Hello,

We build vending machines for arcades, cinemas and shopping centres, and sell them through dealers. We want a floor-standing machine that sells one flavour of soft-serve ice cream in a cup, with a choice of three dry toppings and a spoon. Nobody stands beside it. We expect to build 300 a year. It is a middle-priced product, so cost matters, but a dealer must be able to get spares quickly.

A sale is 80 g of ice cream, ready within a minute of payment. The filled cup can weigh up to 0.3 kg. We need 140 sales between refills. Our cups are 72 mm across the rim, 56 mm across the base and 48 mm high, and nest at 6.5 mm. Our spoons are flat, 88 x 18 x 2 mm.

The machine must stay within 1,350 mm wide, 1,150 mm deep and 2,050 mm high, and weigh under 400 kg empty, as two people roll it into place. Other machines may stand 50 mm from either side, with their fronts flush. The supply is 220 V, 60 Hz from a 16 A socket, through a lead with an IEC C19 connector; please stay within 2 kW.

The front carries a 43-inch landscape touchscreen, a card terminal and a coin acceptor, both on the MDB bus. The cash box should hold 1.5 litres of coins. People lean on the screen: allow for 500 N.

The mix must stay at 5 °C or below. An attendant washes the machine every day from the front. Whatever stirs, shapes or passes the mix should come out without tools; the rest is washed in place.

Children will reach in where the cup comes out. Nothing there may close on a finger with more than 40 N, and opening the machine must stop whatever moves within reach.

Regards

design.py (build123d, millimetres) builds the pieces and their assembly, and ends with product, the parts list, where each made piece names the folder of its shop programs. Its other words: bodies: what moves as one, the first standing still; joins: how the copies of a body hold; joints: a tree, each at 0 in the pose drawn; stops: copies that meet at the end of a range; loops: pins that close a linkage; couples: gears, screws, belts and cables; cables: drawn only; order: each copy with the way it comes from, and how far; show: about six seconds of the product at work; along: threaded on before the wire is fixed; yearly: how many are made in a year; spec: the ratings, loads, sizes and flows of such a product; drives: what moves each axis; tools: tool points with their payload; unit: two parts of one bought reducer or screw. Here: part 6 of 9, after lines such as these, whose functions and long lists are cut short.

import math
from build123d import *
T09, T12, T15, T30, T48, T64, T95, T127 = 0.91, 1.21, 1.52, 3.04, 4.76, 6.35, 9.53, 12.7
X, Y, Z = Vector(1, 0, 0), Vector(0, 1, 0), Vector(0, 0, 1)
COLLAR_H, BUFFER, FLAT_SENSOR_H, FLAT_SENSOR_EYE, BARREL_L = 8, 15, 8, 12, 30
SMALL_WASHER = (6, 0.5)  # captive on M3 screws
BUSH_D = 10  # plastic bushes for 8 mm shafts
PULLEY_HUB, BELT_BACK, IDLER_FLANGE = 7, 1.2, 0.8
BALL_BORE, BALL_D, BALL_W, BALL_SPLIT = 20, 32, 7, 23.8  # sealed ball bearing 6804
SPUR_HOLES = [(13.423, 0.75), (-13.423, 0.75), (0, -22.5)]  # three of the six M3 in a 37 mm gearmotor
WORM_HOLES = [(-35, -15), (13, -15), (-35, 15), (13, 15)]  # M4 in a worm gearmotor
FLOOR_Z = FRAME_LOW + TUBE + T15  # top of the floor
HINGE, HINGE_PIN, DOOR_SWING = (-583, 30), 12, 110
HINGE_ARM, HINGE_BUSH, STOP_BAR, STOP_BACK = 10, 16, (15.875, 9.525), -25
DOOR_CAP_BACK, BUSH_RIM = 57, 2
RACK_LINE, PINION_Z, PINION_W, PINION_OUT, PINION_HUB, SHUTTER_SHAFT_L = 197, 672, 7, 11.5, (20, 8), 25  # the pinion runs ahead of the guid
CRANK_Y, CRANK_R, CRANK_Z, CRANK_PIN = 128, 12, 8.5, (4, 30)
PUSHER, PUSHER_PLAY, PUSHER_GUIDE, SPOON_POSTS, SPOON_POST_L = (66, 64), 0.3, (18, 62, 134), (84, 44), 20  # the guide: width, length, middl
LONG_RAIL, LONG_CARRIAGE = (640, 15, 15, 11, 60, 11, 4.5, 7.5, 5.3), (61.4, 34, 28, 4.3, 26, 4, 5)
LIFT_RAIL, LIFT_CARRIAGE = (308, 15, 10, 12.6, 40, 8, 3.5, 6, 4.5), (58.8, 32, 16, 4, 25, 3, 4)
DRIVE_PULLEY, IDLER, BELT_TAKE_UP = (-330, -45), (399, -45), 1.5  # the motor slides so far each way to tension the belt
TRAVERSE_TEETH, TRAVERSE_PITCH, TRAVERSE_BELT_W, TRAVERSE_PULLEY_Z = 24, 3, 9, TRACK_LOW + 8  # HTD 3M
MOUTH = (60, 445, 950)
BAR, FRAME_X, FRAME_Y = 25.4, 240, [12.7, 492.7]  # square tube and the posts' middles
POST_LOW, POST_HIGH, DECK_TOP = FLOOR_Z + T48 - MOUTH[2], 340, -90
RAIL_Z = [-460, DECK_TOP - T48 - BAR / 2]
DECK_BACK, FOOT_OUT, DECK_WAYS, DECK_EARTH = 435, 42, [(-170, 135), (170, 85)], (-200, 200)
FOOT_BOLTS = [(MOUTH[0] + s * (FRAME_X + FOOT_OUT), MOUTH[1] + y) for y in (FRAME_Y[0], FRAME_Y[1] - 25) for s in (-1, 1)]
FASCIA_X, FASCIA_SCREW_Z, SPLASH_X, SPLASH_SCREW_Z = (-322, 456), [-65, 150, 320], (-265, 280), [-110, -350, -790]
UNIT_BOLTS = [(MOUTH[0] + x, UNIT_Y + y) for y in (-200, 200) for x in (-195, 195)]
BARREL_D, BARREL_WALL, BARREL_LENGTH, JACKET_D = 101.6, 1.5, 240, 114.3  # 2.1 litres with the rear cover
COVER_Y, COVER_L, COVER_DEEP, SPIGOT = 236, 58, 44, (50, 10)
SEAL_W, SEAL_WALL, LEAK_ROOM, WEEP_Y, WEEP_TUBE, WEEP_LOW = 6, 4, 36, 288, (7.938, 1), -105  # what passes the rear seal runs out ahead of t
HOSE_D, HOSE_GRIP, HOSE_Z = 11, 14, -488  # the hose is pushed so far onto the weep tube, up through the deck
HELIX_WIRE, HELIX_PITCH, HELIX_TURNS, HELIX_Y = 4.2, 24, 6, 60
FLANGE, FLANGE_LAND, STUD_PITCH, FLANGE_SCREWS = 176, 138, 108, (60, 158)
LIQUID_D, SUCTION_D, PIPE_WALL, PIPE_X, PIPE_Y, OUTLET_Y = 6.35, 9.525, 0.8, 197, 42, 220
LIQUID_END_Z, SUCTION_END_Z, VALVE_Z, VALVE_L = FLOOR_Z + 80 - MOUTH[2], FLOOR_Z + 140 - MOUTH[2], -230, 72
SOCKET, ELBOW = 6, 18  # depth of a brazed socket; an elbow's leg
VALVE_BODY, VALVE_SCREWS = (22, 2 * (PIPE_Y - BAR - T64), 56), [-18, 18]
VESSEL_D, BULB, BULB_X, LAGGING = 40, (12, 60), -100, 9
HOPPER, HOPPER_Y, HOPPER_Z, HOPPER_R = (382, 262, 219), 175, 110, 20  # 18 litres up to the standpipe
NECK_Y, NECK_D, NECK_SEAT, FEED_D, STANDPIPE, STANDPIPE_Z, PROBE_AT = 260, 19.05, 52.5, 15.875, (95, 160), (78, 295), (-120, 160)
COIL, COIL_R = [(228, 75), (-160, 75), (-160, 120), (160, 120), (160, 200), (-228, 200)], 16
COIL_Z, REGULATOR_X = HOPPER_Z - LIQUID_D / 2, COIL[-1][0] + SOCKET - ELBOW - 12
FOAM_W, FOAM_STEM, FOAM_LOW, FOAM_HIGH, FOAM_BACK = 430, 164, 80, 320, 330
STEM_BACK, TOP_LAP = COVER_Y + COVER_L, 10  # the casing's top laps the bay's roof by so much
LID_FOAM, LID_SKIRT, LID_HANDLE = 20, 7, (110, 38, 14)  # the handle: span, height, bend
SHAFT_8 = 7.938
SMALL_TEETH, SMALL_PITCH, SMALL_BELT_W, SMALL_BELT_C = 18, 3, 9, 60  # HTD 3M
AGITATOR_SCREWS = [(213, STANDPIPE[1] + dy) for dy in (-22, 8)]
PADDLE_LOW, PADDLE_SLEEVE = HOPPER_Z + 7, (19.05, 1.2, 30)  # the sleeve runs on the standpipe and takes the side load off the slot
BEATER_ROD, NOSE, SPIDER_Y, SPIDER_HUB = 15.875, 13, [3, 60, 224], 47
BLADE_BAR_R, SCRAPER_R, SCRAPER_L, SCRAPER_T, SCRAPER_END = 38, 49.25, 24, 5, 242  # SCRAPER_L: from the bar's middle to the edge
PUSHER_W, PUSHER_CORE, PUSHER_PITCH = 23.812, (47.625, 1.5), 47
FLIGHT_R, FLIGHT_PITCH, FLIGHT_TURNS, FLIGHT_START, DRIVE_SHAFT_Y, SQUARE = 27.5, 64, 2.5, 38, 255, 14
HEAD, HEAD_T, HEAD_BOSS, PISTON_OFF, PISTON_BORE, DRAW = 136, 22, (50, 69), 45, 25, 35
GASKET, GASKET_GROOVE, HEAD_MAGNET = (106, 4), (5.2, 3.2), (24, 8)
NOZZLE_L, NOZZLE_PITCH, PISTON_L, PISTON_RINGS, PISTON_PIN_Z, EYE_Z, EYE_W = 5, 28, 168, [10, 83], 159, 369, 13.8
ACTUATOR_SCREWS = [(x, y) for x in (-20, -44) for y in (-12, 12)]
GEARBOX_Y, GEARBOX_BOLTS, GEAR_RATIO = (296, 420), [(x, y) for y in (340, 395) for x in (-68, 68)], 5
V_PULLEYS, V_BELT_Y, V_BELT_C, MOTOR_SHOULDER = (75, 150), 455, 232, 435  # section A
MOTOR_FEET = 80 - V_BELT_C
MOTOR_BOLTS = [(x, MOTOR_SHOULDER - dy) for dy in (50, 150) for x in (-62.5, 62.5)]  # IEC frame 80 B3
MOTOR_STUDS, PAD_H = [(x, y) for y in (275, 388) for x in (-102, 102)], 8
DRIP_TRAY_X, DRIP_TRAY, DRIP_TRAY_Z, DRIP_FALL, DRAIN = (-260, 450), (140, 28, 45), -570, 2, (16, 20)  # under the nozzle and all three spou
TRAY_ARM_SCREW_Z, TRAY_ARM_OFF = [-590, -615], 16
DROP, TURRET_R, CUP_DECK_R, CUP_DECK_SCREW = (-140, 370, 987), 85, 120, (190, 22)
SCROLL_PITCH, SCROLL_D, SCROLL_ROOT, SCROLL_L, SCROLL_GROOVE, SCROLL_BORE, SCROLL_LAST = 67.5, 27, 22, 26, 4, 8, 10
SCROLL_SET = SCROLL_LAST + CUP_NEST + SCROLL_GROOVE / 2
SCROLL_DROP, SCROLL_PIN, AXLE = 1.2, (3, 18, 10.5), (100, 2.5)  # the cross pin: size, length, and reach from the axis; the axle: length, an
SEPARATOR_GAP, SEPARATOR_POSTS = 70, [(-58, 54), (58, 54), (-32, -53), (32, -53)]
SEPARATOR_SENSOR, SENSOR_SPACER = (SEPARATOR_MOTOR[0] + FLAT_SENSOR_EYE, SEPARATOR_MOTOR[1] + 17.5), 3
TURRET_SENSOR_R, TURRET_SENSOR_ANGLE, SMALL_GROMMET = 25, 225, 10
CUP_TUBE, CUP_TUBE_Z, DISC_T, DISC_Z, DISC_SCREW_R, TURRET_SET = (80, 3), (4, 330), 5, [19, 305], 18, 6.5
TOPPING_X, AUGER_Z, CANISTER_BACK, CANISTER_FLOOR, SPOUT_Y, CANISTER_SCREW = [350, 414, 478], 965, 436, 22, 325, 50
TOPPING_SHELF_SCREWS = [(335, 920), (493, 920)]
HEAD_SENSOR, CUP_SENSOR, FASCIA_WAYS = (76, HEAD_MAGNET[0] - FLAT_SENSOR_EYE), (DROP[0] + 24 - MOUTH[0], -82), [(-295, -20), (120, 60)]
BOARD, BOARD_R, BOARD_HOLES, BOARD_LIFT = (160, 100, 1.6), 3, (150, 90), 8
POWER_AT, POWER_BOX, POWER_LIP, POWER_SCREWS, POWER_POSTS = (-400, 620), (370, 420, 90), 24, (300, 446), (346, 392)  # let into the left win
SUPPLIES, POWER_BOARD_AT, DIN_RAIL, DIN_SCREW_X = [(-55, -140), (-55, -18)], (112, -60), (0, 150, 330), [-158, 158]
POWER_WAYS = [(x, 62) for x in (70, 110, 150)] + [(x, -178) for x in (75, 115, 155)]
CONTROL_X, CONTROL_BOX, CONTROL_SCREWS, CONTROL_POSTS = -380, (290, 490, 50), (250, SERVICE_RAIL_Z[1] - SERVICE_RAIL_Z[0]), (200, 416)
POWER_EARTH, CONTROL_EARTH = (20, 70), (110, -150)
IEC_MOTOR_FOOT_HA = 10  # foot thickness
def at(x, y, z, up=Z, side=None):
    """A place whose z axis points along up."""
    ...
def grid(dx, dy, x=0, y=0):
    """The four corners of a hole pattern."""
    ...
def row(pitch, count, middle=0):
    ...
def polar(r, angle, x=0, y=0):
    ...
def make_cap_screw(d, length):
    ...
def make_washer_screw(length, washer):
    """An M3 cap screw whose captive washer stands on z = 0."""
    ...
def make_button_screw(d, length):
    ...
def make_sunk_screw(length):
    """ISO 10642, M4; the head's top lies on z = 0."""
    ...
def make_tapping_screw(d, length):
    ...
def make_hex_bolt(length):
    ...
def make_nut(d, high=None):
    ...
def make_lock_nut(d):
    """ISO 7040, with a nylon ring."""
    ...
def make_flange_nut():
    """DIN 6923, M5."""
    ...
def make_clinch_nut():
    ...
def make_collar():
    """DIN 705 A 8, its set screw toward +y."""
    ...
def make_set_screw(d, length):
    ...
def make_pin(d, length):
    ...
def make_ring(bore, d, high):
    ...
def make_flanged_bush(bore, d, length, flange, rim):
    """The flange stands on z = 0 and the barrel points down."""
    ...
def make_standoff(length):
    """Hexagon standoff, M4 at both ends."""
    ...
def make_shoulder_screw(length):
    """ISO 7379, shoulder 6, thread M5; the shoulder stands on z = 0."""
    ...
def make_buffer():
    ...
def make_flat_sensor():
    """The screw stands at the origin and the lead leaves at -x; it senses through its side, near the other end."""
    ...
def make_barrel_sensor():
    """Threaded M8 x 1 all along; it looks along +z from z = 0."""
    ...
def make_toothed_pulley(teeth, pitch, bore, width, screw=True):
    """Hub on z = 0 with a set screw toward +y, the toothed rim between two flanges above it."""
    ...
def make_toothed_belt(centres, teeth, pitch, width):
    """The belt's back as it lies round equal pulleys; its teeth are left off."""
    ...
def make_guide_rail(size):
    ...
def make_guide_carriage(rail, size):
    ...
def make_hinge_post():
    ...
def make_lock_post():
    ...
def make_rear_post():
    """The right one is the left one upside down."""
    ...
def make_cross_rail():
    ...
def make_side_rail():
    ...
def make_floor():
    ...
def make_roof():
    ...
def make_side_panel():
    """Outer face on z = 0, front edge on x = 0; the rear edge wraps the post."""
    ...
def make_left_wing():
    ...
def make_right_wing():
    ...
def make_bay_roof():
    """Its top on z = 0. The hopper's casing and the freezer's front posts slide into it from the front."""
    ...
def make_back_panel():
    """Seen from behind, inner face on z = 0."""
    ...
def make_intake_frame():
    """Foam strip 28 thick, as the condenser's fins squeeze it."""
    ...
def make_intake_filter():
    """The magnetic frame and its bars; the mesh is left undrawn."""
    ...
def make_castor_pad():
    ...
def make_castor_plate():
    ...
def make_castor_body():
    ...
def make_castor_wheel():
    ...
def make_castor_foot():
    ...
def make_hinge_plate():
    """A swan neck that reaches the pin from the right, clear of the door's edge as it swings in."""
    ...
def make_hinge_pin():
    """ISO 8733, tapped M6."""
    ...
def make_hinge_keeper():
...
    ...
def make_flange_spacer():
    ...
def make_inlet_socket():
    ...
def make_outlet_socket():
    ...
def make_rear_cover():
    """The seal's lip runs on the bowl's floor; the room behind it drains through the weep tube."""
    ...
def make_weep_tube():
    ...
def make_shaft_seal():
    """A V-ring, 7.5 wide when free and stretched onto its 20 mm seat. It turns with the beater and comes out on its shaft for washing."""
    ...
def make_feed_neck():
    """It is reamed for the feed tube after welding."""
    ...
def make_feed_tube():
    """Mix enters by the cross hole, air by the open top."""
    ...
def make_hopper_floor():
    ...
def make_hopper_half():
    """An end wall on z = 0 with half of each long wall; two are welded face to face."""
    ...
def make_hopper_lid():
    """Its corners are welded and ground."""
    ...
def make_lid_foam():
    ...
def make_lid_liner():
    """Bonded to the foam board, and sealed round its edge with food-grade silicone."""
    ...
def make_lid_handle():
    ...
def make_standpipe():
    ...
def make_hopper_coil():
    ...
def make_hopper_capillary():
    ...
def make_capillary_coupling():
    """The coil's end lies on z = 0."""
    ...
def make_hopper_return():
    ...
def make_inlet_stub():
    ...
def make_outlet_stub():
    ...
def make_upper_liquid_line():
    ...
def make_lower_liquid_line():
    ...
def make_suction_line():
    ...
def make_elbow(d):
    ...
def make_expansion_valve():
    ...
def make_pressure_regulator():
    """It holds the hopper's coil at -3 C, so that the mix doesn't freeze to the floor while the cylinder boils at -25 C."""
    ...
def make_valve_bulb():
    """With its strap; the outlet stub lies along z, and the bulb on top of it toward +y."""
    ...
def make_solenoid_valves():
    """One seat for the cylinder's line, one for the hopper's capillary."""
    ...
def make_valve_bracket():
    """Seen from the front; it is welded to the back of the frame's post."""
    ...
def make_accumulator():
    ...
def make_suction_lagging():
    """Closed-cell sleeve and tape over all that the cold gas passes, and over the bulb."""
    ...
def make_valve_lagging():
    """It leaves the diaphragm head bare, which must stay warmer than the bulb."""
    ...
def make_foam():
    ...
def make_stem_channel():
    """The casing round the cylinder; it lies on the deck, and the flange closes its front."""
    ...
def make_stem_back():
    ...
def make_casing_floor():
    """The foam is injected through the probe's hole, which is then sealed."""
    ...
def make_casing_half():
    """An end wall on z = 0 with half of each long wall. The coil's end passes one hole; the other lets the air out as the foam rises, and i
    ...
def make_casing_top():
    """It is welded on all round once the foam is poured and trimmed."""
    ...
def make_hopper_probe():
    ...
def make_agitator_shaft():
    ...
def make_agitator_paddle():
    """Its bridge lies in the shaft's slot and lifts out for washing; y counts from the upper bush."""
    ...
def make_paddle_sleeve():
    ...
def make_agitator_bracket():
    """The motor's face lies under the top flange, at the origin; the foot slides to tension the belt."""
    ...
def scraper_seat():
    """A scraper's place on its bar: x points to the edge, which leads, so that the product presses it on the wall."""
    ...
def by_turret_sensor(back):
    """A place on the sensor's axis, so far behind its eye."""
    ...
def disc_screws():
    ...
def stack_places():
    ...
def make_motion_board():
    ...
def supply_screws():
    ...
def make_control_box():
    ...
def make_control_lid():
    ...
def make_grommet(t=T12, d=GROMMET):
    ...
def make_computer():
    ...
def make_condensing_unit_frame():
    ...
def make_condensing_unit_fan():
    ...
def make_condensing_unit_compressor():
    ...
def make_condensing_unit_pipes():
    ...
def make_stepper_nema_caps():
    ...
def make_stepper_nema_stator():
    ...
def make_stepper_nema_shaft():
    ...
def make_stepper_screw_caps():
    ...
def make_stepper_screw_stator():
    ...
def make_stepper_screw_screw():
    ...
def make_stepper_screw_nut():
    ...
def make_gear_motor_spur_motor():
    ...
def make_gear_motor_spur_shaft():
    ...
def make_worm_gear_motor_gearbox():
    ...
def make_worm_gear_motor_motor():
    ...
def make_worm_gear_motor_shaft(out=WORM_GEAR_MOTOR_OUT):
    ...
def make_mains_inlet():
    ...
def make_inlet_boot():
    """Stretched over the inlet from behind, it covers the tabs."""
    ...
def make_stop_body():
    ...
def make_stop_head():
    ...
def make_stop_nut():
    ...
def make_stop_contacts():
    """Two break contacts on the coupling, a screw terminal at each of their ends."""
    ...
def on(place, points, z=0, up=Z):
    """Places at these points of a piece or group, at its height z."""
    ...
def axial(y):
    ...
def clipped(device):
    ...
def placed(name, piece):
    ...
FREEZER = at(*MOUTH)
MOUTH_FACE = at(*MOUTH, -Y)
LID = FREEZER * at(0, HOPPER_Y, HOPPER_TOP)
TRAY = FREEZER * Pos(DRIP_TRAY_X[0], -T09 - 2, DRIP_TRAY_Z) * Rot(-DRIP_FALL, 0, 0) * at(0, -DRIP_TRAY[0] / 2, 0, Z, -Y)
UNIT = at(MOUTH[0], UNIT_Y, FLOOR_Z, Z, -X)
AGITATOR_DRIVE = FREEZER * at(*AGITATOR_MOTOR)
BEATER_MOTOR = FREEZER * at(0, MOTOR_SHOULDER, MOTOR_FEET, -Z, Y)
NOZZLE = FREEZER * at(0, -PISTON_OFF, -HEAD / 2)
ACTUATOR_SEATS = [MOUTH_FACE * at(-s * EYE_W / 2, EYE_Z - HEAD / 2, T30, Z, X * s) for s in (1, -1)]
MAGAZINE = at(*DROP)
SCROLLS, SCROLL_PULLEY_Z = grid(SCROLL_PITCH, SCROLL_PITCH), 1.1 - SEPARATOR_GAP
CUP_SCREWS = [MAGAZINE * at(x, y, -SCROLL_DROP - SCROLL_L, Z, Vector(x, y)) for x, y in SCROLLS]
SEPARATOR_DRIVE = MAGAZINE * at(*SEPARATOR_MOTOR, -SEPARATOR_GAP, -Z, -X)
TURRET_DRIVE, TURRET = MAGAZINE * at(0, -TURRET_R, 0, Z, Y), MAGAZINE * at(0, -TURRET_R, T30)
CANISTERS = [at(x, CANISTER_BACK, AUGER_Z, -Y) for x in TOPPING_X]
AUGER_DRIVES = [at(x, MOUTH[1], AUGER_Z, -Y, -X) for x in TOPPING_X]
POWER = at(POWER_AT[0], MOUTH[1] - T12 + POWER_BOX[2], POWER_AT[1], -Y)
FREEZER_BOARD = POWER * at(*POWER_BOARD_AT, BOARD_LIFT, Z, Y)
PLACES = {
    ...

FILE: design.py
    "Freezer side rail": [FREEZER * at(s * FRAME_X, BAR, z, Y, X * s) for z in RAIL_Z for s in (-1, 1)],
    "Freezer cross rail": [FREEZER * at(BAR / 2 - FRAME_X, y, z, X) for z, back in zip(RAIL_Z, (FRAME_Y[1], DECK_BACK - BAR / 2)) for y in (FRAME_Y[0], back)],
    "Valve bracket": [FREEZER * at(PIPE_X, BAR + T64, VALVE_Z, -Y)],
    "Deck": [FREEZER * at(0, 0, DECK_TOP - T48)],
    "Deck grommet": on(FREEZER, DECK_WAYS, DECK_TOP - T48),
    "Deck earth screw": on(FREEZER, [DECK_EARTH], DECK_TOP - T48, -Z),
    "Foot bolt": [at(*p, FLOOR_Z + T48) for p in FOOT_BOLTS],
    "Foot nut": [at(*p, FLOOR_Z - T15, -Z) for p in FOOT_BOLTS],
    "Condenser": [UNIT],
    "Compressor": [UNIT],
    "Condenser pipes": [UNIT],
    "Unit bolt": [at(*p, FLOOR_Z + 2) for p in UNIT_BOLTS],
    "Unit nut": [at(*p, FLOOR_Z - T15, -Z) for p in UNIT_BOLTS],
    "Condenser fan": [UNIT],
    "Liquid elbow": [FREEZER * at(PIPE_X, PIPE_Y, LIQUID_END_Z)],
    "Suction elbow": [FREEZER * at(-PIPE_X, PIPE_Y, SUCTION_END_Z)],
    "Lower liquid line": [FREEZER * at(PIPE_X, PIPE_Y, LIQUID_END_Z + ELBOW - SOCKET)],
    "Solenoid valves": [FREEZER * at(PIPE_X, PIPE_Y, VALVE_Z)],
    "Valve screw": on(FREEZER * at(PIPE_X, BAR, VALVE_Z, -Y), [(0, z) for z in VALVE_SCREWS]),
    "Upper liquid line": [FREEZER * at(PIPE_X, PIPE_Y, VALVE_Z + VALVE_L / 2 - SOCKET)],
    "Expansion valve": [FREEZER * at(PIPE_X, PIPE_Y, 0)],
    "Valve bulb": [FREEZER * at(BULB_X, OUTLET_Y, 0, -X, -Y)],
    "Inlet stub": [FREEZER * at(JACKET_D / 2 - BARREL_WALL, PIPE_Y, 0, X)],
    "Outlet stub": [FREEZER * at(BARREL_WALL - JACKET_D / 2, OUTLET_Y, 0, -X)],
    "Accumulator": [FREEZER * at(-PIPE_X, PIPE_Y, 0)],
    "Suction line": [FREEZER * at(-PIPE_X, PIPE_Y, SUCTION_END_Z + ELBOW - SOCKET)],
    "Capillary coupling": [FREEZER * at(*COIL[0], COIL_Z, X)],
    "Hopper capillary": [FREEZER],
    "Pressure regulator": [FREEZER * at(REGULATOR_X, COIL[-1][1], COIL_Z)],
    "Hopper return": [FREEZER],
    "Suction lagging": [FREEZER],
    "Valve lagging": [FREEZER * at(PIPE_X, PIPE_Y, 0)],
    # Cylinder and hopper
    "Barrel": [axial(0)],
    "Front flange": [FREEZER * at(0, T95, 0, -Y)],
    "Flange spacer": [FREEZER * at(0, T30, 0, -Y)],
    "Jacket helix": [axial(HELIX_Y)],
    "Rear cover": [axial(COVER_Y)],
    "Weep tube": [FREEZER * at(0, WEEP_Y, WEEP_LOW)],
    "Jacket": [axial(T95)],
    "Inlet socket": [FREEZER * at(JACKET_D / 2 - BARREL_WALL, PIPE_Y, 0, X)],
    "Outlet socket": [FREEZER * at(BARREL_WALL - JACKET_D / 2, OUTLET_Y, 0, -X)],
    "Feed neck": [FREEZER * at(0, NECK_Y, NECK_SEAT)],
    "Hopper floor": [FREEZER * at(0, HOPPER_Y, HOPPER_Z)],
    "Hopper half": [FREEZER * at(s * HOPPER[0] / 2, HOPPER_Y, HOPPER_Z + T12, X * -s, Y * -s) for s in (-1, 1)],
    "Standpipe": [FREEZER * at(*STANDPIPE, STANDPIPE_Z[0])],
    "Hopper coil": [FREEZER * at(0, 0, COIL_Z)],
    "Hopper probe": [FREEZER * at(*PROBE_AT, HOPPER_Z)],
    "Cylinder probe": [FREEZER * at(36, COVER_Y + COVER_DEEP + 6, 0, X)],
    "Stem channel": [FREEZER * at(0, T95, DECK_TOP)],
    "Stem back": [FREEZER * at(0, STEM_BACK + T09, 0, -Y)],
    "Casing floor": [FREEZER * at(0, 0, FOAM_LOW - T09)],
    "Casing half": [FREEZER * at(s * (FOAM_W / 2 + T09), (T95 + FOAM_BACK + T09) / 2, FOAM_LOW, X * -s, Y * -s) for s in (-1, 1)],
    "Casing top": [FREEZER * at(0, 0, FOAM_HIGH)],
    "Foam": [FREEZER],
    "Feed tube": [FREEZER * at(0, NECK_Y, NECK_SEAT)],
    "Hopper lid": [LID * at(0, 0, 2 * T09 + LID_FOAM, -Z)],
    "Lid foam": [LID * at(0, 0, T09)],
    "Lid liner": [LID],
    "Lid handle": [LID * at(0, 0, 2 * T09 + LID_FOAM)],
    "Shaft seal": [axial(COVER_Y + COVER_DEEP - SEAL_W)],
    "Fascia": [MOUTH_FACE],
    "Clinch nut": on(MOUTH_FACE, fascia_nuts(), 0, -Z),
    "Fascia grommet": on(MOUTH_FACE, FASCIA_WAYS),
    "Fascia screw": on(MOUTH_FACE, [(s * FRAME_X, z) for s in (-1, 1) for z in FASCIA_SCREW_Z], T30),
    "Flange screw": on(MOUTH_FACE, grid(*FLANGE_SCREWS), T30),
    "Splash panel": [MOUTH_FACE],
    "Splash screw": on(MOUTH_FACE, [(s * FRAME_X, z) for s in (-1, 1) for z in SPLASH_SCREW_Z], T09),

    "Hose grommet": on(MOUTH_FACE, [(0, HOSE_Z)], T09 - T12),
    "Drip tray": [TRAY],
    "Drip tray end": [TRAY * at(0, y, 0, -Y) for y in (0, DRIP_TRAY_X[1] - DRIP_TRAY_X[0] + T09)],
    "Tray arm": on(MOUTH_FACE, [(s * FRAME_X, DRIP_TRAY_Z) for s in (-1, 1)], T09),
    "Drip tray screw": on(MOUTH_FACE, [(s * FRAME_X, z) for s in (-1, 1) for z in TRAY_ARM_SCREW_Z], T09 + T30),
    "Waste tub": [at(MOUTH[0], MOUTH[1] - 95, FLOOR_Z)],
    # Agitator
    "Agitator bush": [FREEZER * at(*STANDPIPE, z, way) for z, way in zip(STANDPIPE_Z, (-Z, Z))],
    "Agitator bracket": [AGITATOR_DRIVE],
    "Agitator bracket screw": on(FREEZER, AGITATOR_SCREWS, DECK_TOP + T30),
    "Agitator motor": [AGITATOR_DRIVE],
    "Agitator motor screw": on(AGITATOR_DRIVE, SPUR_HOLES, T30),
    "Agitator belt": [AGITATOR_DRIVE * at(0, 0, PULLEY_HUB)],
    "Agitator motor shaft": [AGITATOR_DRIVE],
    "Agitator drive pulley": [AGITATOR_DRIVE * at(0, 0, PULLEY_HUB)],
    "Agitator drive set screw": [AGITATOR_DRIVE * at(0, 2.5 + 4, 1.5 * PULLEY_HUB, Y)],
    "Agitator shaft": [AGITATOR_DRIVE * at(-SMALL_BELT_C, 0, PULLEY_HUB)],
    "Agitator collar": on(FREEZER, [STANDPIPE], STANDPIPE_Z[1] + 1),
    "Collar set screw": [FREEZER * at(STANDPIPE[0], STANDPIPE[1] + SHAFT_8 / 2 + 4, STANDPIPE_Z[1] + 1 + COLLAR_H / 2, Y)],
    "Agitator paddle": [FREEZER * at(STANDPIPE[0], STANDPIPE[1] + T30 / 2, STANDPIPE_Z[1] + 1, -Y)],
    "Paddle sleeve": [FREEZER * at(*STANDPIPE, PADDLE_LOW + 1)],
    "Agitator pulley": [AGITATOR_DRIVE * at(-SMALL_BELT_C, 0, PULLEY_HUB)],
    "Agitator set screw": [AGITATOR_DRIVE * at(-SMALL_BELT_C, SHAFT_8 / 2 + 4, 1.5 * PULLEY_HUB, Y)],
    # Beater and its drive
    "Beater rod": [axial(-NOSE)],
    "Beater spider": [axial(y) for y in SPIDER_Y],
    "Beater flight": [axial((SPIDER_Y[1] + T48 + SPIDER_Y[2] - FLIGHT_PITCH * FLIGHT_TURNS) / 2) * Rot(0, 0, FLIGHT_START)],
    "Blade bar": [axial(SPIDER_Y[1]) * Pos(*polar(BLADE_BAR_R, 120 * k)) for k in range(3)],
    "Pusher core": [axial(SPIDER_Y[0] + T48)],
    "Beater pusher": [axial((SPIDER_Y[0] + T48 + SPIDER_Y[1] - PUSHER_PITCH) / 2)],
    "Scraper": [axial(SPIDER_Y[1]) * Rot(0, 0, 120 * k) * scraper_seat() for k in range(3)],
    "Drive shaft": [axial(DRIVE_SHAFT_Y)],
    "Gearbox output": [axial(GEARBOX_Y[0])],
    "Gearbox input": [axial(GEARBOX_Y[0])],
    "Gearbox pulley": [axial(V_BELT_Y)],
    "Gearbox pulley screw": [axial(V_BELT_Y) * at(-9.5 - 10, 0, 14.5, -X)],
    "Beater motor shaft": [BEATER_MOTOR],
    "Motor pulley": [Pos(0, 0, -V_BELT_C) * axial(V_BELT_Y)],
    "Motor pulley screw": [Pos(0, 0, -V_BELT_C) * axial(V_BELT_Y) * at(-9.5 - 10, 0, 14.5, -X)],
    "Gearbox housing": [FREEZER],
    "Gearbox bolt": on(FREEZER, GEARBOX_BOLTS, DECK_TOP + 12),
    "Gearbox nut": on(FREEZER, GEARBOX_BOLTS, DECK_TOP - T48, -Z),
    "Beater motor housing": [BEATER_MOTOR],
    "Beater motor cowl": [BEATER_MOTOR],
    "V-belt": [FREEZER * at(0, V_BELT_Y, 0, -Y)],
    "Motor plate": [FREEZER * at(0, 0, MOTOR_FEET)],
    "Motor bolt": on(FREEZER, MOTOR_BOLTS, MOTOR_FEET + T48),
    "Motor nut": on(FREEZER, MOTOR_BOLTS, MOTOR_FEET - IEC_MOTOR_FOOT_HA, -Z),
    "Motor stud": on(FREEZER, MOTOR_STUDS, DECK_TOP + 11),
    "Stud top nut": on(FREEZER, MOTOR_STUDS, DECK_TOP),
    "Stud lock nut": on(FREEZER, MOTOR_STUDS, DECK_TOP - T48, -Z),
    "Upper stud nut": on(FREEZER, MOTOR_STUDS, MOTOR_FEET + T48 + PAD_H + 6.8, -Z),
    "Upper motor pad": on(FREEZER, MOTOR_STUDS, MOTOR_FEET + T48 + PAD_H, -Z),
    "Lower motor pad": on(FREEZER, MOTOR_STUDS, MOTOR_FEET, -Z),
    "Lower stud nut": on(FREEZER, MOTOR_STUDS, MOTOR_FEET - PAD_H, -Z),
    # Dispensing head
    "Head": [MOUTH_FACE],
    "Head gasket": [MOUTH_FACE * at(0, 0, GASKET_GROOVE[1] / 2)],
    "Head magnet": [MOUTH_FACE * at(HEAD / 2, *HEAD_MAGNET, X)],
    "Head stud": on(MOUTH_FACE, grid(STUD_PITCH, STUD_PITCH), 45 - T95),
    "Hand nut": on(MOUTH_FACE, grid(STUD_PITCH, STUD_PITCH), HEAD_T),
    "Hand nut insert": on(MOUTH_FACE, grid(STUD_PITCH, STUD_PITCH), HEAD_T),
    "Star nozzle": [NOZZLE],
    "Nozzle screw": on(NOZZLE, grid(NOZZLE_PITCH, NOZZLE_PITCH), -NOZZLE_L, -Z),
    "Head sensor": [MOUTH_FACE * at(*HEAD_SENSOR, T30, Z, Y)],
    "Head sensor screw": on(MOUTH_FACE, [HEAD_SENSOR], T30 + FLAT_SENSOR_H),
    "Actuator bracket": ACTUATOR_SEATS,
    "Actuator bracket screw": [place for seat in ACTUATOR_SEATS for place in on(seat, ACTUATOR_SCREWS, T30)],
    "Actuator case": [NOZZLE],
    "Actuator bolt": [NOZZLE * at(EYE_W / 2 + T30, 0, EYE_Z, X)],
    "Actuator nut": [NOZZLE * at(-EYE_W / 2 - T30, 0, EYE_Z, -X)],
    "Piston": [NOZZLE],
    "Piston ring": [NOZZLE * at(0, 0, z) for z in PISTON_RINGS],
    "Actuator rod": [NOZZLE],
    "Release pin": [NOZZLE * at(12.5, 0, PISTON_PIN_Z, X)],
    # Cup magazine
    "Cup deck": [MAGAZINE],
    "Cup deck screw": [MAGAZINE * at(x, MOUTH[1] - 2 * T30 - DROP[1], CUP_DECK_SCREW[1], -Y) for x in row(CUP_DECK_SCREW[0], 2)],
    "Separator post": on(MAGAZINE, SEPARATOR_POSTS, 0, -Z),
    "Separator post screw": on(MAGAZINE, SEPARATOR_POSTS, T30),
    "Separator plate": [MAGAZINE * at(0, 0, -SEPARATOR_GAP - T30)],
    "Separator screw": on(MAGAZINE, SEPARATOR_POSTS, -SEPARATOR_GAP - T30, -Z),
    "Upper screw bush": on(MAGAZINE, SCROLLS, 0, -Z),
    "Lower screw bush": on(MAGAZINE, SCROLLS, -SEPARATOR_GAP),
    "Separator motor": [SEPARATOR_DRIVE],
    "Separator motor screw": on(SEPARATOR_DRIVE, SPUR_HOLES, T30),
    "Separator belt": [SEPARATOR_DRIVE * at(0, 0, PULLEY_HUB)],
    "Screw belt": [MAGAZINE * at(0, 0, SCROLL_PULLEY_Z)],
    "Sensor spacer": on(MAGAZINE, [SEPARATOR_SENSOR], -SEPARATOR_GAP - T30, -Z),
    "Separator sensor": [MAGAZINE * at(*SEPARATOR_SENSOR, -SEPARATOR_GAP - T30 - SENSOR_SPACER, -Z, -X)],
    "Separator sensor screw": on(MAGAZINE, [SEPARATOR_SENSOR], -SEPARATOR_GAP - T30 - SENSOR_SPACER - FLAT_SENSOR_H, -Z),
    "Turret gearbox": [TURRET_DRIVE],
    "Turret motor": [TURRET_DRIVE],
    "Turret motor screw": on(TURRET_DRIVE, WORM_HOLES, T30),
    "Turret sensor": [MAGAZINE * at(*by_turret_sensor(FLAT_SENSOR_EYE), T30) * Rot(0, 0, TURRET_SENSOR_ANGLE + 90)],
    "Turret sensor screw": on(MAGAZINE, [by_turret_sensor(FLAT_SENSOR_EYE)], T30 + FLAT_SENSOR_H),
    "Turret grommet": on(MAGAZINE, [by_turret_sensor(FLAT_SENSOR_EYE + 24)]),
    "Cup sensor": on(MOUTH_FACE, [CUP_SENSOR], T30 + 2),
    "Cup sensor nut": on(MOUTH_FACE, [CUP_SENSOR], 0, -Z),
    "Separator motor shaft": [SEPARATOR_DRIVE],
    "Separator drive pulley": [SEPARATOR_DRIVE * at(0, 0, PULLEY_HUB)],
    "Separator drive set screw": [SEPARATOR_DRIVE * at(0, 2.5 + 10, 1.5 * PULLEY_HUB, Y)],
    "Separator pulley": [SEPARATOR_DRIVE * at(-SMALL_BELT_C, 0, PULLEY_HUB)],
    "Separator set screw": [SEPARATOR_DRIVE * at(-SMALL_BELT_C, SHAFT_8 / 2 + 4, 1.5 * PULLEY_HUB, Y)],
    "Screw axle": [place * Pos(0, 0, SCROLL_DROP + SCROLL_L) for place in CUP_SCREWS],
    "Cup screw": CUP_SCREWS,
    "Cup screw pin": [place * at(SCROLL_PIN[2] - SCROLL_PIN[1], 0, SCROLL_SET, X) for place in CUP_SCREWS],
    "Screw pulley": on(MAGAZINE, SCROLLS, SCROLL_PULLEY_Z),
    "Screw set screw": [MAGAZINE * at(x, y + SHAFT_8 / 2 + 4, SCROLL_PULLEY_Z + PULLEY_HUB / 2, Y) for x, y in SCROLLS],
    "Turret motor shaft": [TURRET_DRIVE],
    "Turret hub": [TURRET],
    "Turret set screw": [TURRET * at(0, 3 + 8, TURRET_SET, Y)],
    "Lower disc": [TURRET * at(0, 0, DISC_Z[0])],
    "Disc screw": on(TURRET, disc_screws(), DISC_Z[0] + DISC_T),
    "Upper disc": [TURRET * at(0, 0, DISC_Z[1])],
    "Cup tube": on(TURRET, stack_places(), CUP_TUBE_Z[0]),
    "Cup stack": on(TURRET, stack_places()),
    # Toppings
    "Topping shelf": [at(TOPPING_X[1], MOUTH[1] - T30, AUGER_Z - CANISTER_FLOOR)],
    "Shelf screw": [at(x, MOUTH[1] - 2 * T30, z, -Y) for x, z in TOPPING_SHELF_SCREWS],
    "Canister": CANISTERS,
    "Canister lid": CANISTERS,
    "Canister screw": [at(x, CANISTER_BACK - CANISTER_SCREW, AUGER_Z - CANISTER_FLOOR - T30, -Z) for x in TOPPING_X],
    "Auger motor": AUGER_DRIVES,
    "Auger motor screw": [place for drive in AUGER_DRIVES for place in on(drive, SPUR_HOLES, T30)],
    "Auger": [place * Rot(0, 0, 180) for place in CANISTERS],
    "Auger motor shaft": AUGER_DRIVES,
    # Power box
    "Power box": [POWER],
    "Power box screw": on(POWER, grid(*POWER_SCREWS), POWER_BOX[2]),
    "Power post": on(POWER, grid(*POWER_POSTS), T12),
    "Power post screw": on(POWER, grid(*POWER_POSTS), 0, -Z),
    "Earth screw": on(POWER, [POWER_EARTH], 0, -Z),
    "Earth nut": on(POWER, [POWER_EARTH], T12),
    "Power lid": [POWER * at(0, 0, T12 + POWER_BOX[2])],
    "Power lid screw": on(POWER, grid(*POWER_POSTS), 2 * T12 + POWER_BOX[2]),
    "Power grommet": on(POWER, POWER_WAYS),
    "Supply 24 V": on(POWER, SUPPLIES[:1], T12),
    "Supply 12 V": on(POWER, SUPPLIES[1:], T12),
    "Supply screw": on(POWER, supply_screws(), 0, -Z),
    "DIN rail": on(POWER, [DIN_RAIL[:2]], T12),
    "DIN rail screw": on(POWER, [(x, DIN_RAIL[1]) for x in DIN_SCREW_X], T12 + 1),
    "Breaker": clipped("breaker"),
    "Mains filter": clipped("filter"),
    "Compressor contactor": clipped("compressor"),
    "Beater contactor": clipped("beater"),
    "Current transducer": clipped("transducer"),
    "Terminals": clipped("terminals"),
    "Fuse holder": clipped("fuse"),
    "Buffer module": clipped("buffer"),
    "Freezer board": [FREEZER_BOARD],
    "Freezer board standoff": on(FREEZER_BOARD, grid(*BOARD_HOLES), -BOARD_LIFT),
    "Freezer board screw": on(FREEZER_BOARD, grid(*BOARD_HOLES), BOARD[2]),
}

if __name__ == "__main__":
    assembly = Compound(children=[
        *placed("Hinge post", make_hinge_post()),  # Hinge post
        *placed("Lock post", make_lock_post()),  # Lock post
        *placed("Rear post", make_rear_post()),  # Rear post
        *placed("Cross rail", make_cross_rail()),  # Cross rail
        *placed("Side rail", make_side_rail()),  # Side rail
        *placed("Floor", make_floor()),  # Floor
        *placed("Floor earth screw", make_button_screw(5, 12)),  # Floor earth screw
        *placed("Floor earth nut", make_flange_nut()),  # Floor earth nut
        *placed("Roof", make_roof()),  # Roof
        *placed("Side panel", make_side_panel()),  # Side panel
        *placed("Left wing", make_left_wing()),  # Left wing
        *placed("Right wing", make_right_wing()),  # Right wing
        *placed("Bay roof", make_bay_roof()),  # Bay roof
        *placed("Back panel", make_back_panel()),  # Back panel
        *placed("Back screw", make_tapping_screw(4.8, 13)),  # Back screw
        *placed("Intake frame", make_intake_frame()),  # Intake frame
        *placed("Intake filter", make_intake_filter()),  # Intake filter
        *placed("Castor pad", make_castor_pad()),  # Castor pad
        *placed("Castor plate", make_castor_plate()),  # Castor plate
        *placed("Castor body", make_castor_body()),  # Castor body
        *placed("Castor wheel", make_castor_wheel()),  # Castor wheel
        *placed("Castor foot", make_castor_foot()),  # Castor foot
        *placed("Castor screw", make_cap_screw(6, 12)),  # Castor screw
        *placed("Hinge plate", make_hinge_plate()),  # Hinge plate
        *placed("Hinge pin", make_hinge_pin()),  # Hinge pin
        *placed("Hinge keeper", make_hinge_keeper()),  # Hinge keeper
        *placed("Door seal", make_door_seal()),  # Door seal
        *placed("Door switch", make_door_switch()),  # Door switch
        *placed("Door switch screw", make_tapping_screw(3.5, 22)),  # Door switch screw
        *placed("Mains inlet", make_mains_inlet()),  # Mains inlet
        *placed("Inlet boot", make_inlet_boot()),  # Inlet boot
        *placed("Inlet screw", make_button_screw(3, 8)),  # Inlet screw
        *placed("Inlet nut", make_nut(3)),  # Inlet nut
        *placed("Stop body", make_stop_body()),  # Stop body
        *placed("Stop head", make_stop_head()),  # Stop head
        *placed("Stop nut", make_stop_nut()),  # Stop nut
        *placed("Stop contacts", make_stop_contacts()),  # Stop contacts
        *placed("Door skin", make_door_skin()),  # Door skin
        *placed("Door cap", make_door_cap()),  # Door cap
        *placed("Door stile", make_door_stile()),  # Door stile
        *placed("Door rail", make_door_rail()),  # Door rail
        *placed("Service rail", make_service_rail()),  # Service rail
        *placed("Track arm", make_track_arm()),  # Track arm
        *placed("Hinge bush", make_flanged_bush(HINGE_PIN + 0.04, HINGE_BUSH, 4.5, 22, BUSH_RIM)),  # Hinge bush
        *placed("Door stop", make_door_stop()),  # Door stop
        *placed("Side seal", make_side_seal()),  # Side seal
        *placed("Lock plate", make_lock_plate()),  # Lock plate
        *placed("Screen case", make_screen_case()),  # Screen case
        *placed("Screen glass", make_screen_glass()),  # Screen glass
        *placed("Screen panel", make_screen_panel()),  # Screen panel
        *placed("Screen bracket", make_screen_bracket()),  # Screen bracket
        *placed("Screen screw", make_button_screw(5, 10)),  # Screen screw
        *placed("Terminal base", make_terminal_base()),  # Terminal base
        *placed("Terminal shell", make_terminal_shell()),  # Terminal shell
        *placed("Terminal display", make_terminal_display()),  # Terminal display
        *placed("Terminal slot", make_terminal_slot()),  # Terminal slot
        *placed("Terminal screw", make_button_screw(4, 8)),  # Terminal screw
        *placed("Coin plate", make_coin_plate()),  # Coin plate
        *placed("Coin mechanism", make_coin_mechanism()),  # Coin mechanism
        *placed("Coin screw", make_button_screw(3, 10)),  # Coin screw
        *placed("Coin nut", make_nut(3)),  # Coin nut
        *placed("Credit case", make_credit_case()),  # Credit case
        *placed("Credit lens", make_credit_lens()),  # Credit lens
        *placed("Credit nut", make_nut(3)),  # Credit nut
        *placed("Lock housing", make_lock_housing()),  # Lock housing
        *placed("Lock screw", make_button_screw(4, 8)),  # Lock screw
        *placed("Lock handle", make_lock_handle()),  # Lock handle
        *placed("Lock spindle", make_lock_spindle()),  # Lock spindle
        *placed("Lock tongue", make_lock_tongue()),  # Lock tongue
        *placed("Tongue washer", make_ring(8.4, 24, 2)),  # Tongue washer
        *placed("Tongue screw", make_button_screw(8, 16)),  # Tongue screw
        *placed("Spoon pocket", make_spoon_pocket()),  # Spoon pocket
        *placed("Pocket screw", make_tapping_screw(2.2, 6)),  # Pocket screw
        *placed("Flap pin", make_pin(2, 108)),  # Flap pin
        *placed("Spoon flap", make_spoon_flap()),  # Spoon flap
        *placed("Port rim", make_port_rim()),  # Port rim
        *placed("Port lamp", make_port_lamp()),  # Port lamp
        *placed("Port liner", make_port_liner()),  # Port liner
        *placed("Rim screw", make_button_screw(3, 10)),  # Rim screw
        *placed("Port plate", make_port_plate()),  # Port plate
        *placed("Port box", make_port_box()),  # Port box
        *placed("Port screw", make_tapping_screw(4.8, 13)),  # Port screw
        *placed("Port sensor", make_barrel_sensor()),  # Port sensor
        *placed("Port sensor nut", make_nut(8, 4)),  # Port sensor nut
        *placed("Port drip tray", make_port_drip_tray()),  # Port drip tray
        *placed("Shutter guide", make_shutter_guide()),  # Shutter guide
        *placed("Guide screw", make_button_screw(3, 12)),  # Guide screw
        *placed("Shutter buffer", make_buffer()),  # Shutter buffer
        *placed("Shutter sensor", make_barrel_sensor()),  # Shutter sensor
        *placed("Shutter gearbox", make_worm_gear_motor_gearbox()),  # Shutter gearbox
        *placed("Shutter motor", make_worm_gear_motor_motor()),  # Shutter motor
        *placed("Shutter motor screw", make_sunk_screw(8)),  # Shutter motor screw
        *placed("Cash tray", make_cash_tray()),  # Cash tray
        *placed("Cash box", make_cash_box()),  # Cash box
        *placed("Coin chute", make_coin_chute()),  # Coin chute
        *placed("Shutter motor shaft", make_worm_gear_motor_shaft(SHUTTER_SHAFT_L)),  # Shutter motor shaft
        *placed("Shutter pinion", make_shutter_pinion()),  # Shutter pinion
        *placed("Pinion set screw", make_set_screw(4, 6)),  # Pinion set screw
        *placed("Shutter", make_shutter()),  # Shutter
        *placed("Shutter rack", make_shutter_rack()),  # Shutter rack
        *placed("Rack screw", make_washer_screw(16, SMALL_WASHER)),  # Rack screw
        *placed("Spoon deck", make_spoon_deck()),  # Spoon deck
        *placed("Spoon magazine", make_spoon_magazine()),  # Spoon magazine
        *placed("Spoon chute", make_spoon_chute()),  # Spoon chute
        *placed("Spoon well", make_spoon_well()),  # Spoon well
        *placed("Spoon hood", make_spoon_hood()),  # Spoon hood
        *placed("Pusher guide", make_pusher_guide()),  # Pusher guide
        *placed("Spoon post", make_standoff(SPOON_POST_L)),  # Spoon post
        *placed("Spoon motor plate", make_spoon_motor_plate()),  # Spoon motor plate
        *placed("Spoon motor", make_gear_motor_spur_motor()),  # Spoon motor
        *placed("Spoon sensor", make_flat_sensor()),  # Spoon sensor
        *placed("Spoon motor shaft", make_gear_motor_spur_shaft()),  # Spoon motor shaft
        *placed("Spoon crank", make_spoon_crank()),  # Spoon crank
        *placed("Crank pin", make_pin(*CRANK_PIN)),  # Crank pin
        *placed("Spoon pusher", make_spoon_pusher()),  # Spoon pusher
        *placed("Spoon stack", make_spoon_stack()),  # Spoon stack
        *placed("Control box", make_control_box()),  # Control box
        *placed("Control box screw", make_tapping_screw(4.8, 13)),  # Control box screw
        *placed("Control post", make_standoff(CONTROL_BOX[2])),  # Control post
        *placed("Control post screw", make_button_screw(4, 8)),  # Control post screw
        *placed("Control lid", make_control_lid()),  # Control lid
        *placed("Control grommet", make_grommet()),  # Control grommet
        *placed("Motion board", make_motion_board()),  # Motion board
        *placed("Motion board standoff", make_ring(3, 4.2, BOARD_LIFT)),  # Motion board standoff
        *placed("Motion board screw", make_cap_screw(3, 6)),  # Motion board screw
        *placed("Computer", make_computer()),  # Computer
        *placed("Computer screw", make_tapping_screw(3.5, 6.5)),  # Computer screw
        *placed("Track", make_track()),  # Track
        *placed("Track screw", make_button_screw(5, 20)),  # Track screw
        *placed("Track nut", make_nut(5)),  # Track nut
        *placed("Traverse rail", make_guide_rail(LONG_RAIL)),  # Traverse rail
        *placed("Traverse rail screw", make_cap_screw(4, 20)),  # Traverse rail screw
        *placed("Traverse buffer", make_buffer()),  # Traverse buffer
        *placed("Traverse sensor", make_flat_sensor()),  # Traverse sensor
        *placed("Traverse sensor screw", make_cap_screw(3, 12)),  # Traverse sensor screw
        *placed("Traverse motor caps", make_stepper_nema_caps()),  # Traverse motor caps
        *placed("Traverse motor stator", make_stepper_nema_stator()),  # Traverse motor stator
        *placed("Traverse motor screw", make_cap_screw(5, 25)),  # Traverse motor screw
        *placed("Traverse motor nut", make_flange_nut()),  # Traverse motor nut
        *placed("Idler washer", make_ring(5.3, 10, 1)),  # Idler washer
        *placed("Idler axle", make_shoulder_screw(12)),  # Idler axle
        *placed("Traverse belt", make_toothed_belt([DRIVE_PULLEY, IDLER], TRAVERSE_TEETH, TRAVERSE_PITCH, TRAVERSE_BELT_W)),  # Traverse belt
        *placed("Traverse motor shaft", make_stepper_nema_shaft()),  # Traverse motor shaft
        *placed("Traverse pulley", make_toothed_pulley(TRAVERSE_TEETH, TRAVERSE_PITCH, 8, TRAVERSE_BELT_W)),  # Traverse pulley
        *placed("Traverse set screw", make_set_screw(3, 6)),  # Traverse set screw
        *placed("Idler", make_toothed_pulley(TRAVERSE_TEETH, TRAVERSE_PITCH, 6.04, TRAVERSE_BELT_W, False)),  # Idler
        *placed("Traverse carriage", make_guide_carriage(LONG_RAIL, LONG_CARRIAGE)),  # Traverse carriage
        *placed("Column foot", make_column_foot()),  # Column foot
        *placed("Foot screw", make_cap_screw(4, 14)),  # Foot screw
        *placed("Belt clamp", make_belt_clamp()),  # Belt clamp
        *placed("Clamp screw", make_cap_screw(4, 16)),  # Clamp screw
        *placed("Belt jaw", make_belt_jaw()),  # Belt jaw
        *placed("Jaw screw", make_cap_screw(3, 12)),  # Jaw screw
        *placed("Column", make_column()),  # Column
        *placed("Column screw", make_cap_screw(4, 18)),  # Column screw
        *placed("Chain bracket", make_chain_bracket()),  # Chain bracket
        *placed("Chain end", make_chain_end()),  # Chain end
        *placed("Chain screw", make_button_screw(3, 6)),  # Chain screw
        *placed("Column top", make_column_top()),  # Column top
        *placed("Column top screw", make_cap_screw(4, 16)),  # Column top screw
        *placed("Lift rail", make_guide_rail(LIFT_RAIL)),  # Lift rail
        *placed("Lift rail screw", make_cap_screw(3, 12)),  # Lift rail screw
        *placed("Lift buffer", make_buffer()),  # Lift buffer
        *placed("Lift sensor", make_flat_sensor()),  # Lift sensor
        *placed("Lift motor caps", make_stepper_screw_caps()),  # Lift motor caps
        *placed("Lift motor stator", make_stepper_screw_stator()),  # Lift motor stator
        *placed("Lift motor screw", make_cap_screw(3, 10)),  # Lift motor screw
        *placed("Lead screw bush", make_flanged_bush(8.06, BUSH_D, 3, 15, 1)),  # Lead screw bush
        *placed("Lead screw", make_stepper_screw_screw()),  # Lead screw
        *placed("Lift carriage", make_guide_carriage(LIFT_RAIL, LIFT_CARRIAGE)),  # Lift carriage
        *placed("Lift bracket", make_lift_bracket()),  # Lift bracket
        *placed("Bracket screw", make_cap_screw(3, 6)),  # Bracket screw
        *placed("Lift nut", make_stepper_screw_nut()),  # Lift nut
        *placed("Lift nut screw", make_button_screw(3, 8)),  # Lift nut screw
        *placed("Arm gearbox", make_worm_gear_motor_gearbox()),  # Arm gearbox
        *placed("Arm motor", make_worm_gear_motor_motor()),  # Arm motor
        *placed("Pivot housing", make_pivot_housing()),  # Pivot housing
        *placed("Pivot screw", make_cap_screw(4, 35)),  # Pivot screw
        *placed("Pivot outer ring", make_ring(BALL_SPLIT + 0.2, BALL_D, BALL_W)),  # Pivot outer ring
        *placed("Arm sensor", make_flat_sensor()),  # Arm sensor
        *placed("Arm sensor screw", make_button_screw(3, 12)),  # Arm sensor screw
        *placed("Arm motor shaft", make_worm_gear_motor_shaft()),  # Arm motor shaft
        *placed("Pivot inner ring", make_ring(BALL_BORE, BALL_SPLIT, BALL_W)),  # Pivot inner ring
        *placed("Arm hub", make_arm_hub()),  # Arm hub
        *placed("Hub set screw", make_set_screw(4, 6)),  # Hub set screw
        *placed("Arm flag", make_pin(3, 30)),  # Arm flag
        *placed("Cup arm", make_cup_arm()),  # Cup arm
        *placed("Arm screw", make_button_screw(4, 12)),  # Arm screw
        *placed("Spinner motor", make_gear_motor_spur_motor()),  # Spinner motor
        *placed("Spinner housing", make_spinner_housing()),  # Spinner housing
        *placed("Spinner screw", make_cap_screw(3, 18)),  # Spinner screw
        *placed("Spinner outer ring", make_ring(BALL_SPLIT + 0.2, BALL_D, BALL_W)),  # Spinner outer ring
        *placed("Spinner motor shaft", make_gear_motor_spur_shaft()),  # Spinner motor shaft
        *placed("Spinner inner ring", make_ring(BALL_BORE, BALL_SPLIT, BALL_W)),  # Spinner inner ring
        *placed("Cup holder", make_cup_holder()),  # Cup holder
        *placed("Holder set screw", make_set_screw(3, 8)),  # Holder set screw
        *placed("Cup", make_cups(1)),  # Cup
        *placed("Freezer foot", make_freezer_foot()),  # Freezer foot
        *placed("Freezer front post", make_freezer_front_post()),  # Freezer front post
        *placed("Freezer rear post", make_freezer_rear_post()),  # Freezer rear post
        *placed("Freezer side rail", make_freezer_side_rail()),  # Freezer side rail
        *placed("Freezer cross rail", make_freezer_cross_rail()),  # Freezer cross rail
        *placed("Valve bracket", make_valve_bracket()),  # Valve bracket
        *placed("Deck", make_deck()),  # Deck
        *placed("Deck grommet", make_grommet(T48)),  # Deck grommet
        *placed("Deck earth screw", make_cap_screw(5, 6)),  # Deck earth screw
        *placed("Foot bolt", make_hex_bolt(16)),  # Foot bolt
        *placed("Foot nut", make_lock_nut(8)),  # Foot nut
        *placed("Condenser", make_condensing_unit_frame()),  # Condenser
        *placed("Compressor", make_condensing_unit_compressor()),  # Compressor
        *placed("Condenser pipes", make_condensing_unit_pipes()),  # Condenser pipes
        *placed("Condenser fan", make_condensing_unit_fan()),  # Condenser fan
        *placed("Liquid elbow", make_elbow(LIQUID_D)),  # Liquid elbow
        *placed("Suction elbow", make_elbow(SUCTION_D)),  # Suction elbow
        *placed("Lower liquid line", make_lower_liquid_line()),  # Lower liquid line
        *placed("Solenoid valves", make_solenoid_valves()),  # Solenoid valves
        *placed("Valve screw", make_cap_screw(4, 12)),  # Valve screw
        *placed("Upper liquid line", make_upper_liquid_line()),  # Upper liquid line
        *placed("Expansion valve", make_expansion_valve()),  # Expansion valve
        *placed("Valve bulb", make_valve_bulb()),  # Valve bulb
        *placed("Inlet stub", make_inlet_stub()),  # Inlet stub
        *placed("Outlet stub", make_outlet_stub()),  # Outlet stub
        *placed("Accumulator", make_accumulator()),  # Accumulator
        *placed("Suction line", make_suction_line()),  # Suction line
        *placed("Capillary coupling", make_capillary_coupling()),  # Capillary coupling
        *placed("Hopper capillary", make_hopper_capillary()),  # Hopper capillary
        *placed("Pressure regulator", make_pressure_regulator()),  # Pressure regulator
        *placed("Hopper return", make_hopper_return()),  # Hopper return

        *placed("Suction lagging", make_suction_lagging()),  # Suction lagging
        *placed("Valve lagging", make_valve_lagging()),  # Valve lagging
        *placed("Barrel", make_barrel()),  # Barrel
        *placed("Front flange", make_front_flange()),  # Front flange
        *placed("Flange spacer", make_flange_spacer()),  # Flange spacer
        *placed("Jacket helix", make_jacket_helix()),  # Jacket helix
        *placed("Rear cover", make_rear_cover()),  # Rear cover
        *placed("Weep tube", make_weep_tube()),  # Weep tube
        *placed("Jacket", make_jacket()),  # Jacket
        *placed("Inlet socket", make_inlet_socket()),  # Inlet socket
        *placed("Outlet socket", make_outlet_socket()),  # Outlet socket
        *placed("Feed neck", make_feed_neck()),  # Feed neck
        *placed("Hopper floor", make_hopper_floor()),  # Hopper floor
        *placed("Hopper half", make_hopper_half()),  # Hopper half
        *placed("Standpipe", make_standpipe()),  # Standpipe
        *placed("Hopper coil", make_hopper_coil()),  # Hopper coil
        *placed("Hopper probe", make_hopper_probe()),  # Hopper probe
        *placed("Cylinder probe", make_pin(5, 42)),  # Cylinder probe
        *placed("Stem channel", make_stem_channel()),  # Stem channel
        *placed("Stem back", make_stem_back()),  # Stem back
        *placed("Casing floor", make_casing_floor()),  # Casing floor
        *placed("Casing half", make_casing_half()),  # Casing half
        *placed("Casing top", make_casing_top()),  # Casing top
        *placed("Foam", make_foam()),  # Foam
        *placed("Feed tube", make_feed_tube()),  # Feed tube
        *placed("Hopper lid", make_hopper_lid()),  # Hopper lid
        *placed("Lid foam", make_lid_foam()),  # Lid foam
        *placed("Lid liner", make_lid_liner()),  # Lid liner
        *placed("Lid handle", make_lid_handle()),  # Lid handle
        *placed("Shaft seal", make_shaft_seal()),  # Shaft seal
        *placed("Fascia", make_fascia()),  # Fascia
        *placed("Clinch nut", make_clinch_nut()),  # Clinch nut
        *placed("Fascia grommet", make_grommet(T30)),  # Fascia grommet
        *placed("Fascia screw", make_tapping_screw(4.8, 13)),  # Fascia screw
        *placed("Flange screw", make_button_screw(6, 12)),  # Flange screw
        *placed("Splash panel", make_splash_panel()),  # Splash panel
        *placed("Drip tray", make_drip_tray()),  # Drip tray
        *placed("Drip tray end", make_drip_tray_end()),  # Drip tray end
        *placed("Tray arm", make_tray_arm()),  # Tray arm
        *placed("Waste tub", make_waste_tub()),  # Waste tub
        *placed("Agitator bush", make_flanged_bush(8.06, BUSH_D, 3, 15, 1)),  # Agitator bush
        *placed("Agitator bracket", make_agitator_bracket()),  # Agitator bracket
        *placed("Agitator bracket screw", make_cap_screw(5, 8)),  # Agitator bracket screw
        *placed("Agitator motor", make_gear_motor_spur_motor()),  # Agitator motor
        *placed("Agitator belt", make_toothed_belt([(-SMALL_BELT_C, 0), (0, 0)], SMALL_TEETH, SMALL_PITCH, SMALL_BELT_W)),  # Agitator belt
        *placed("Agitator motor shaft", make_gear_motor_spur_shaft()),  # Agitator motor shaft
        *placed("Agitator drive pulley", make_toothed_pulley(SMALL_TEETH, SMALL_PITCH, 6, SMALL_BELT_W)),  # Agitator drive pulley
        *placed("Agitator drive set screw", make_set_screw(3, 4)),  # Agitator drive set screw
        *placed("Agitator shaft", make_agitator_shaft()),  # Agitator shaft
        *placed("Agitator collar", make_collar()),  # Agitator collar
        *placed("Collar set screw", make_set_screw(4, 4)),  # Collar set screw
        *placed("Agitator paddle", make_agitator_paddle()),  # Agitator paddle
        *placed("Paddle sleeve", make_paddle_sleeve()),  # Paddle sleeve
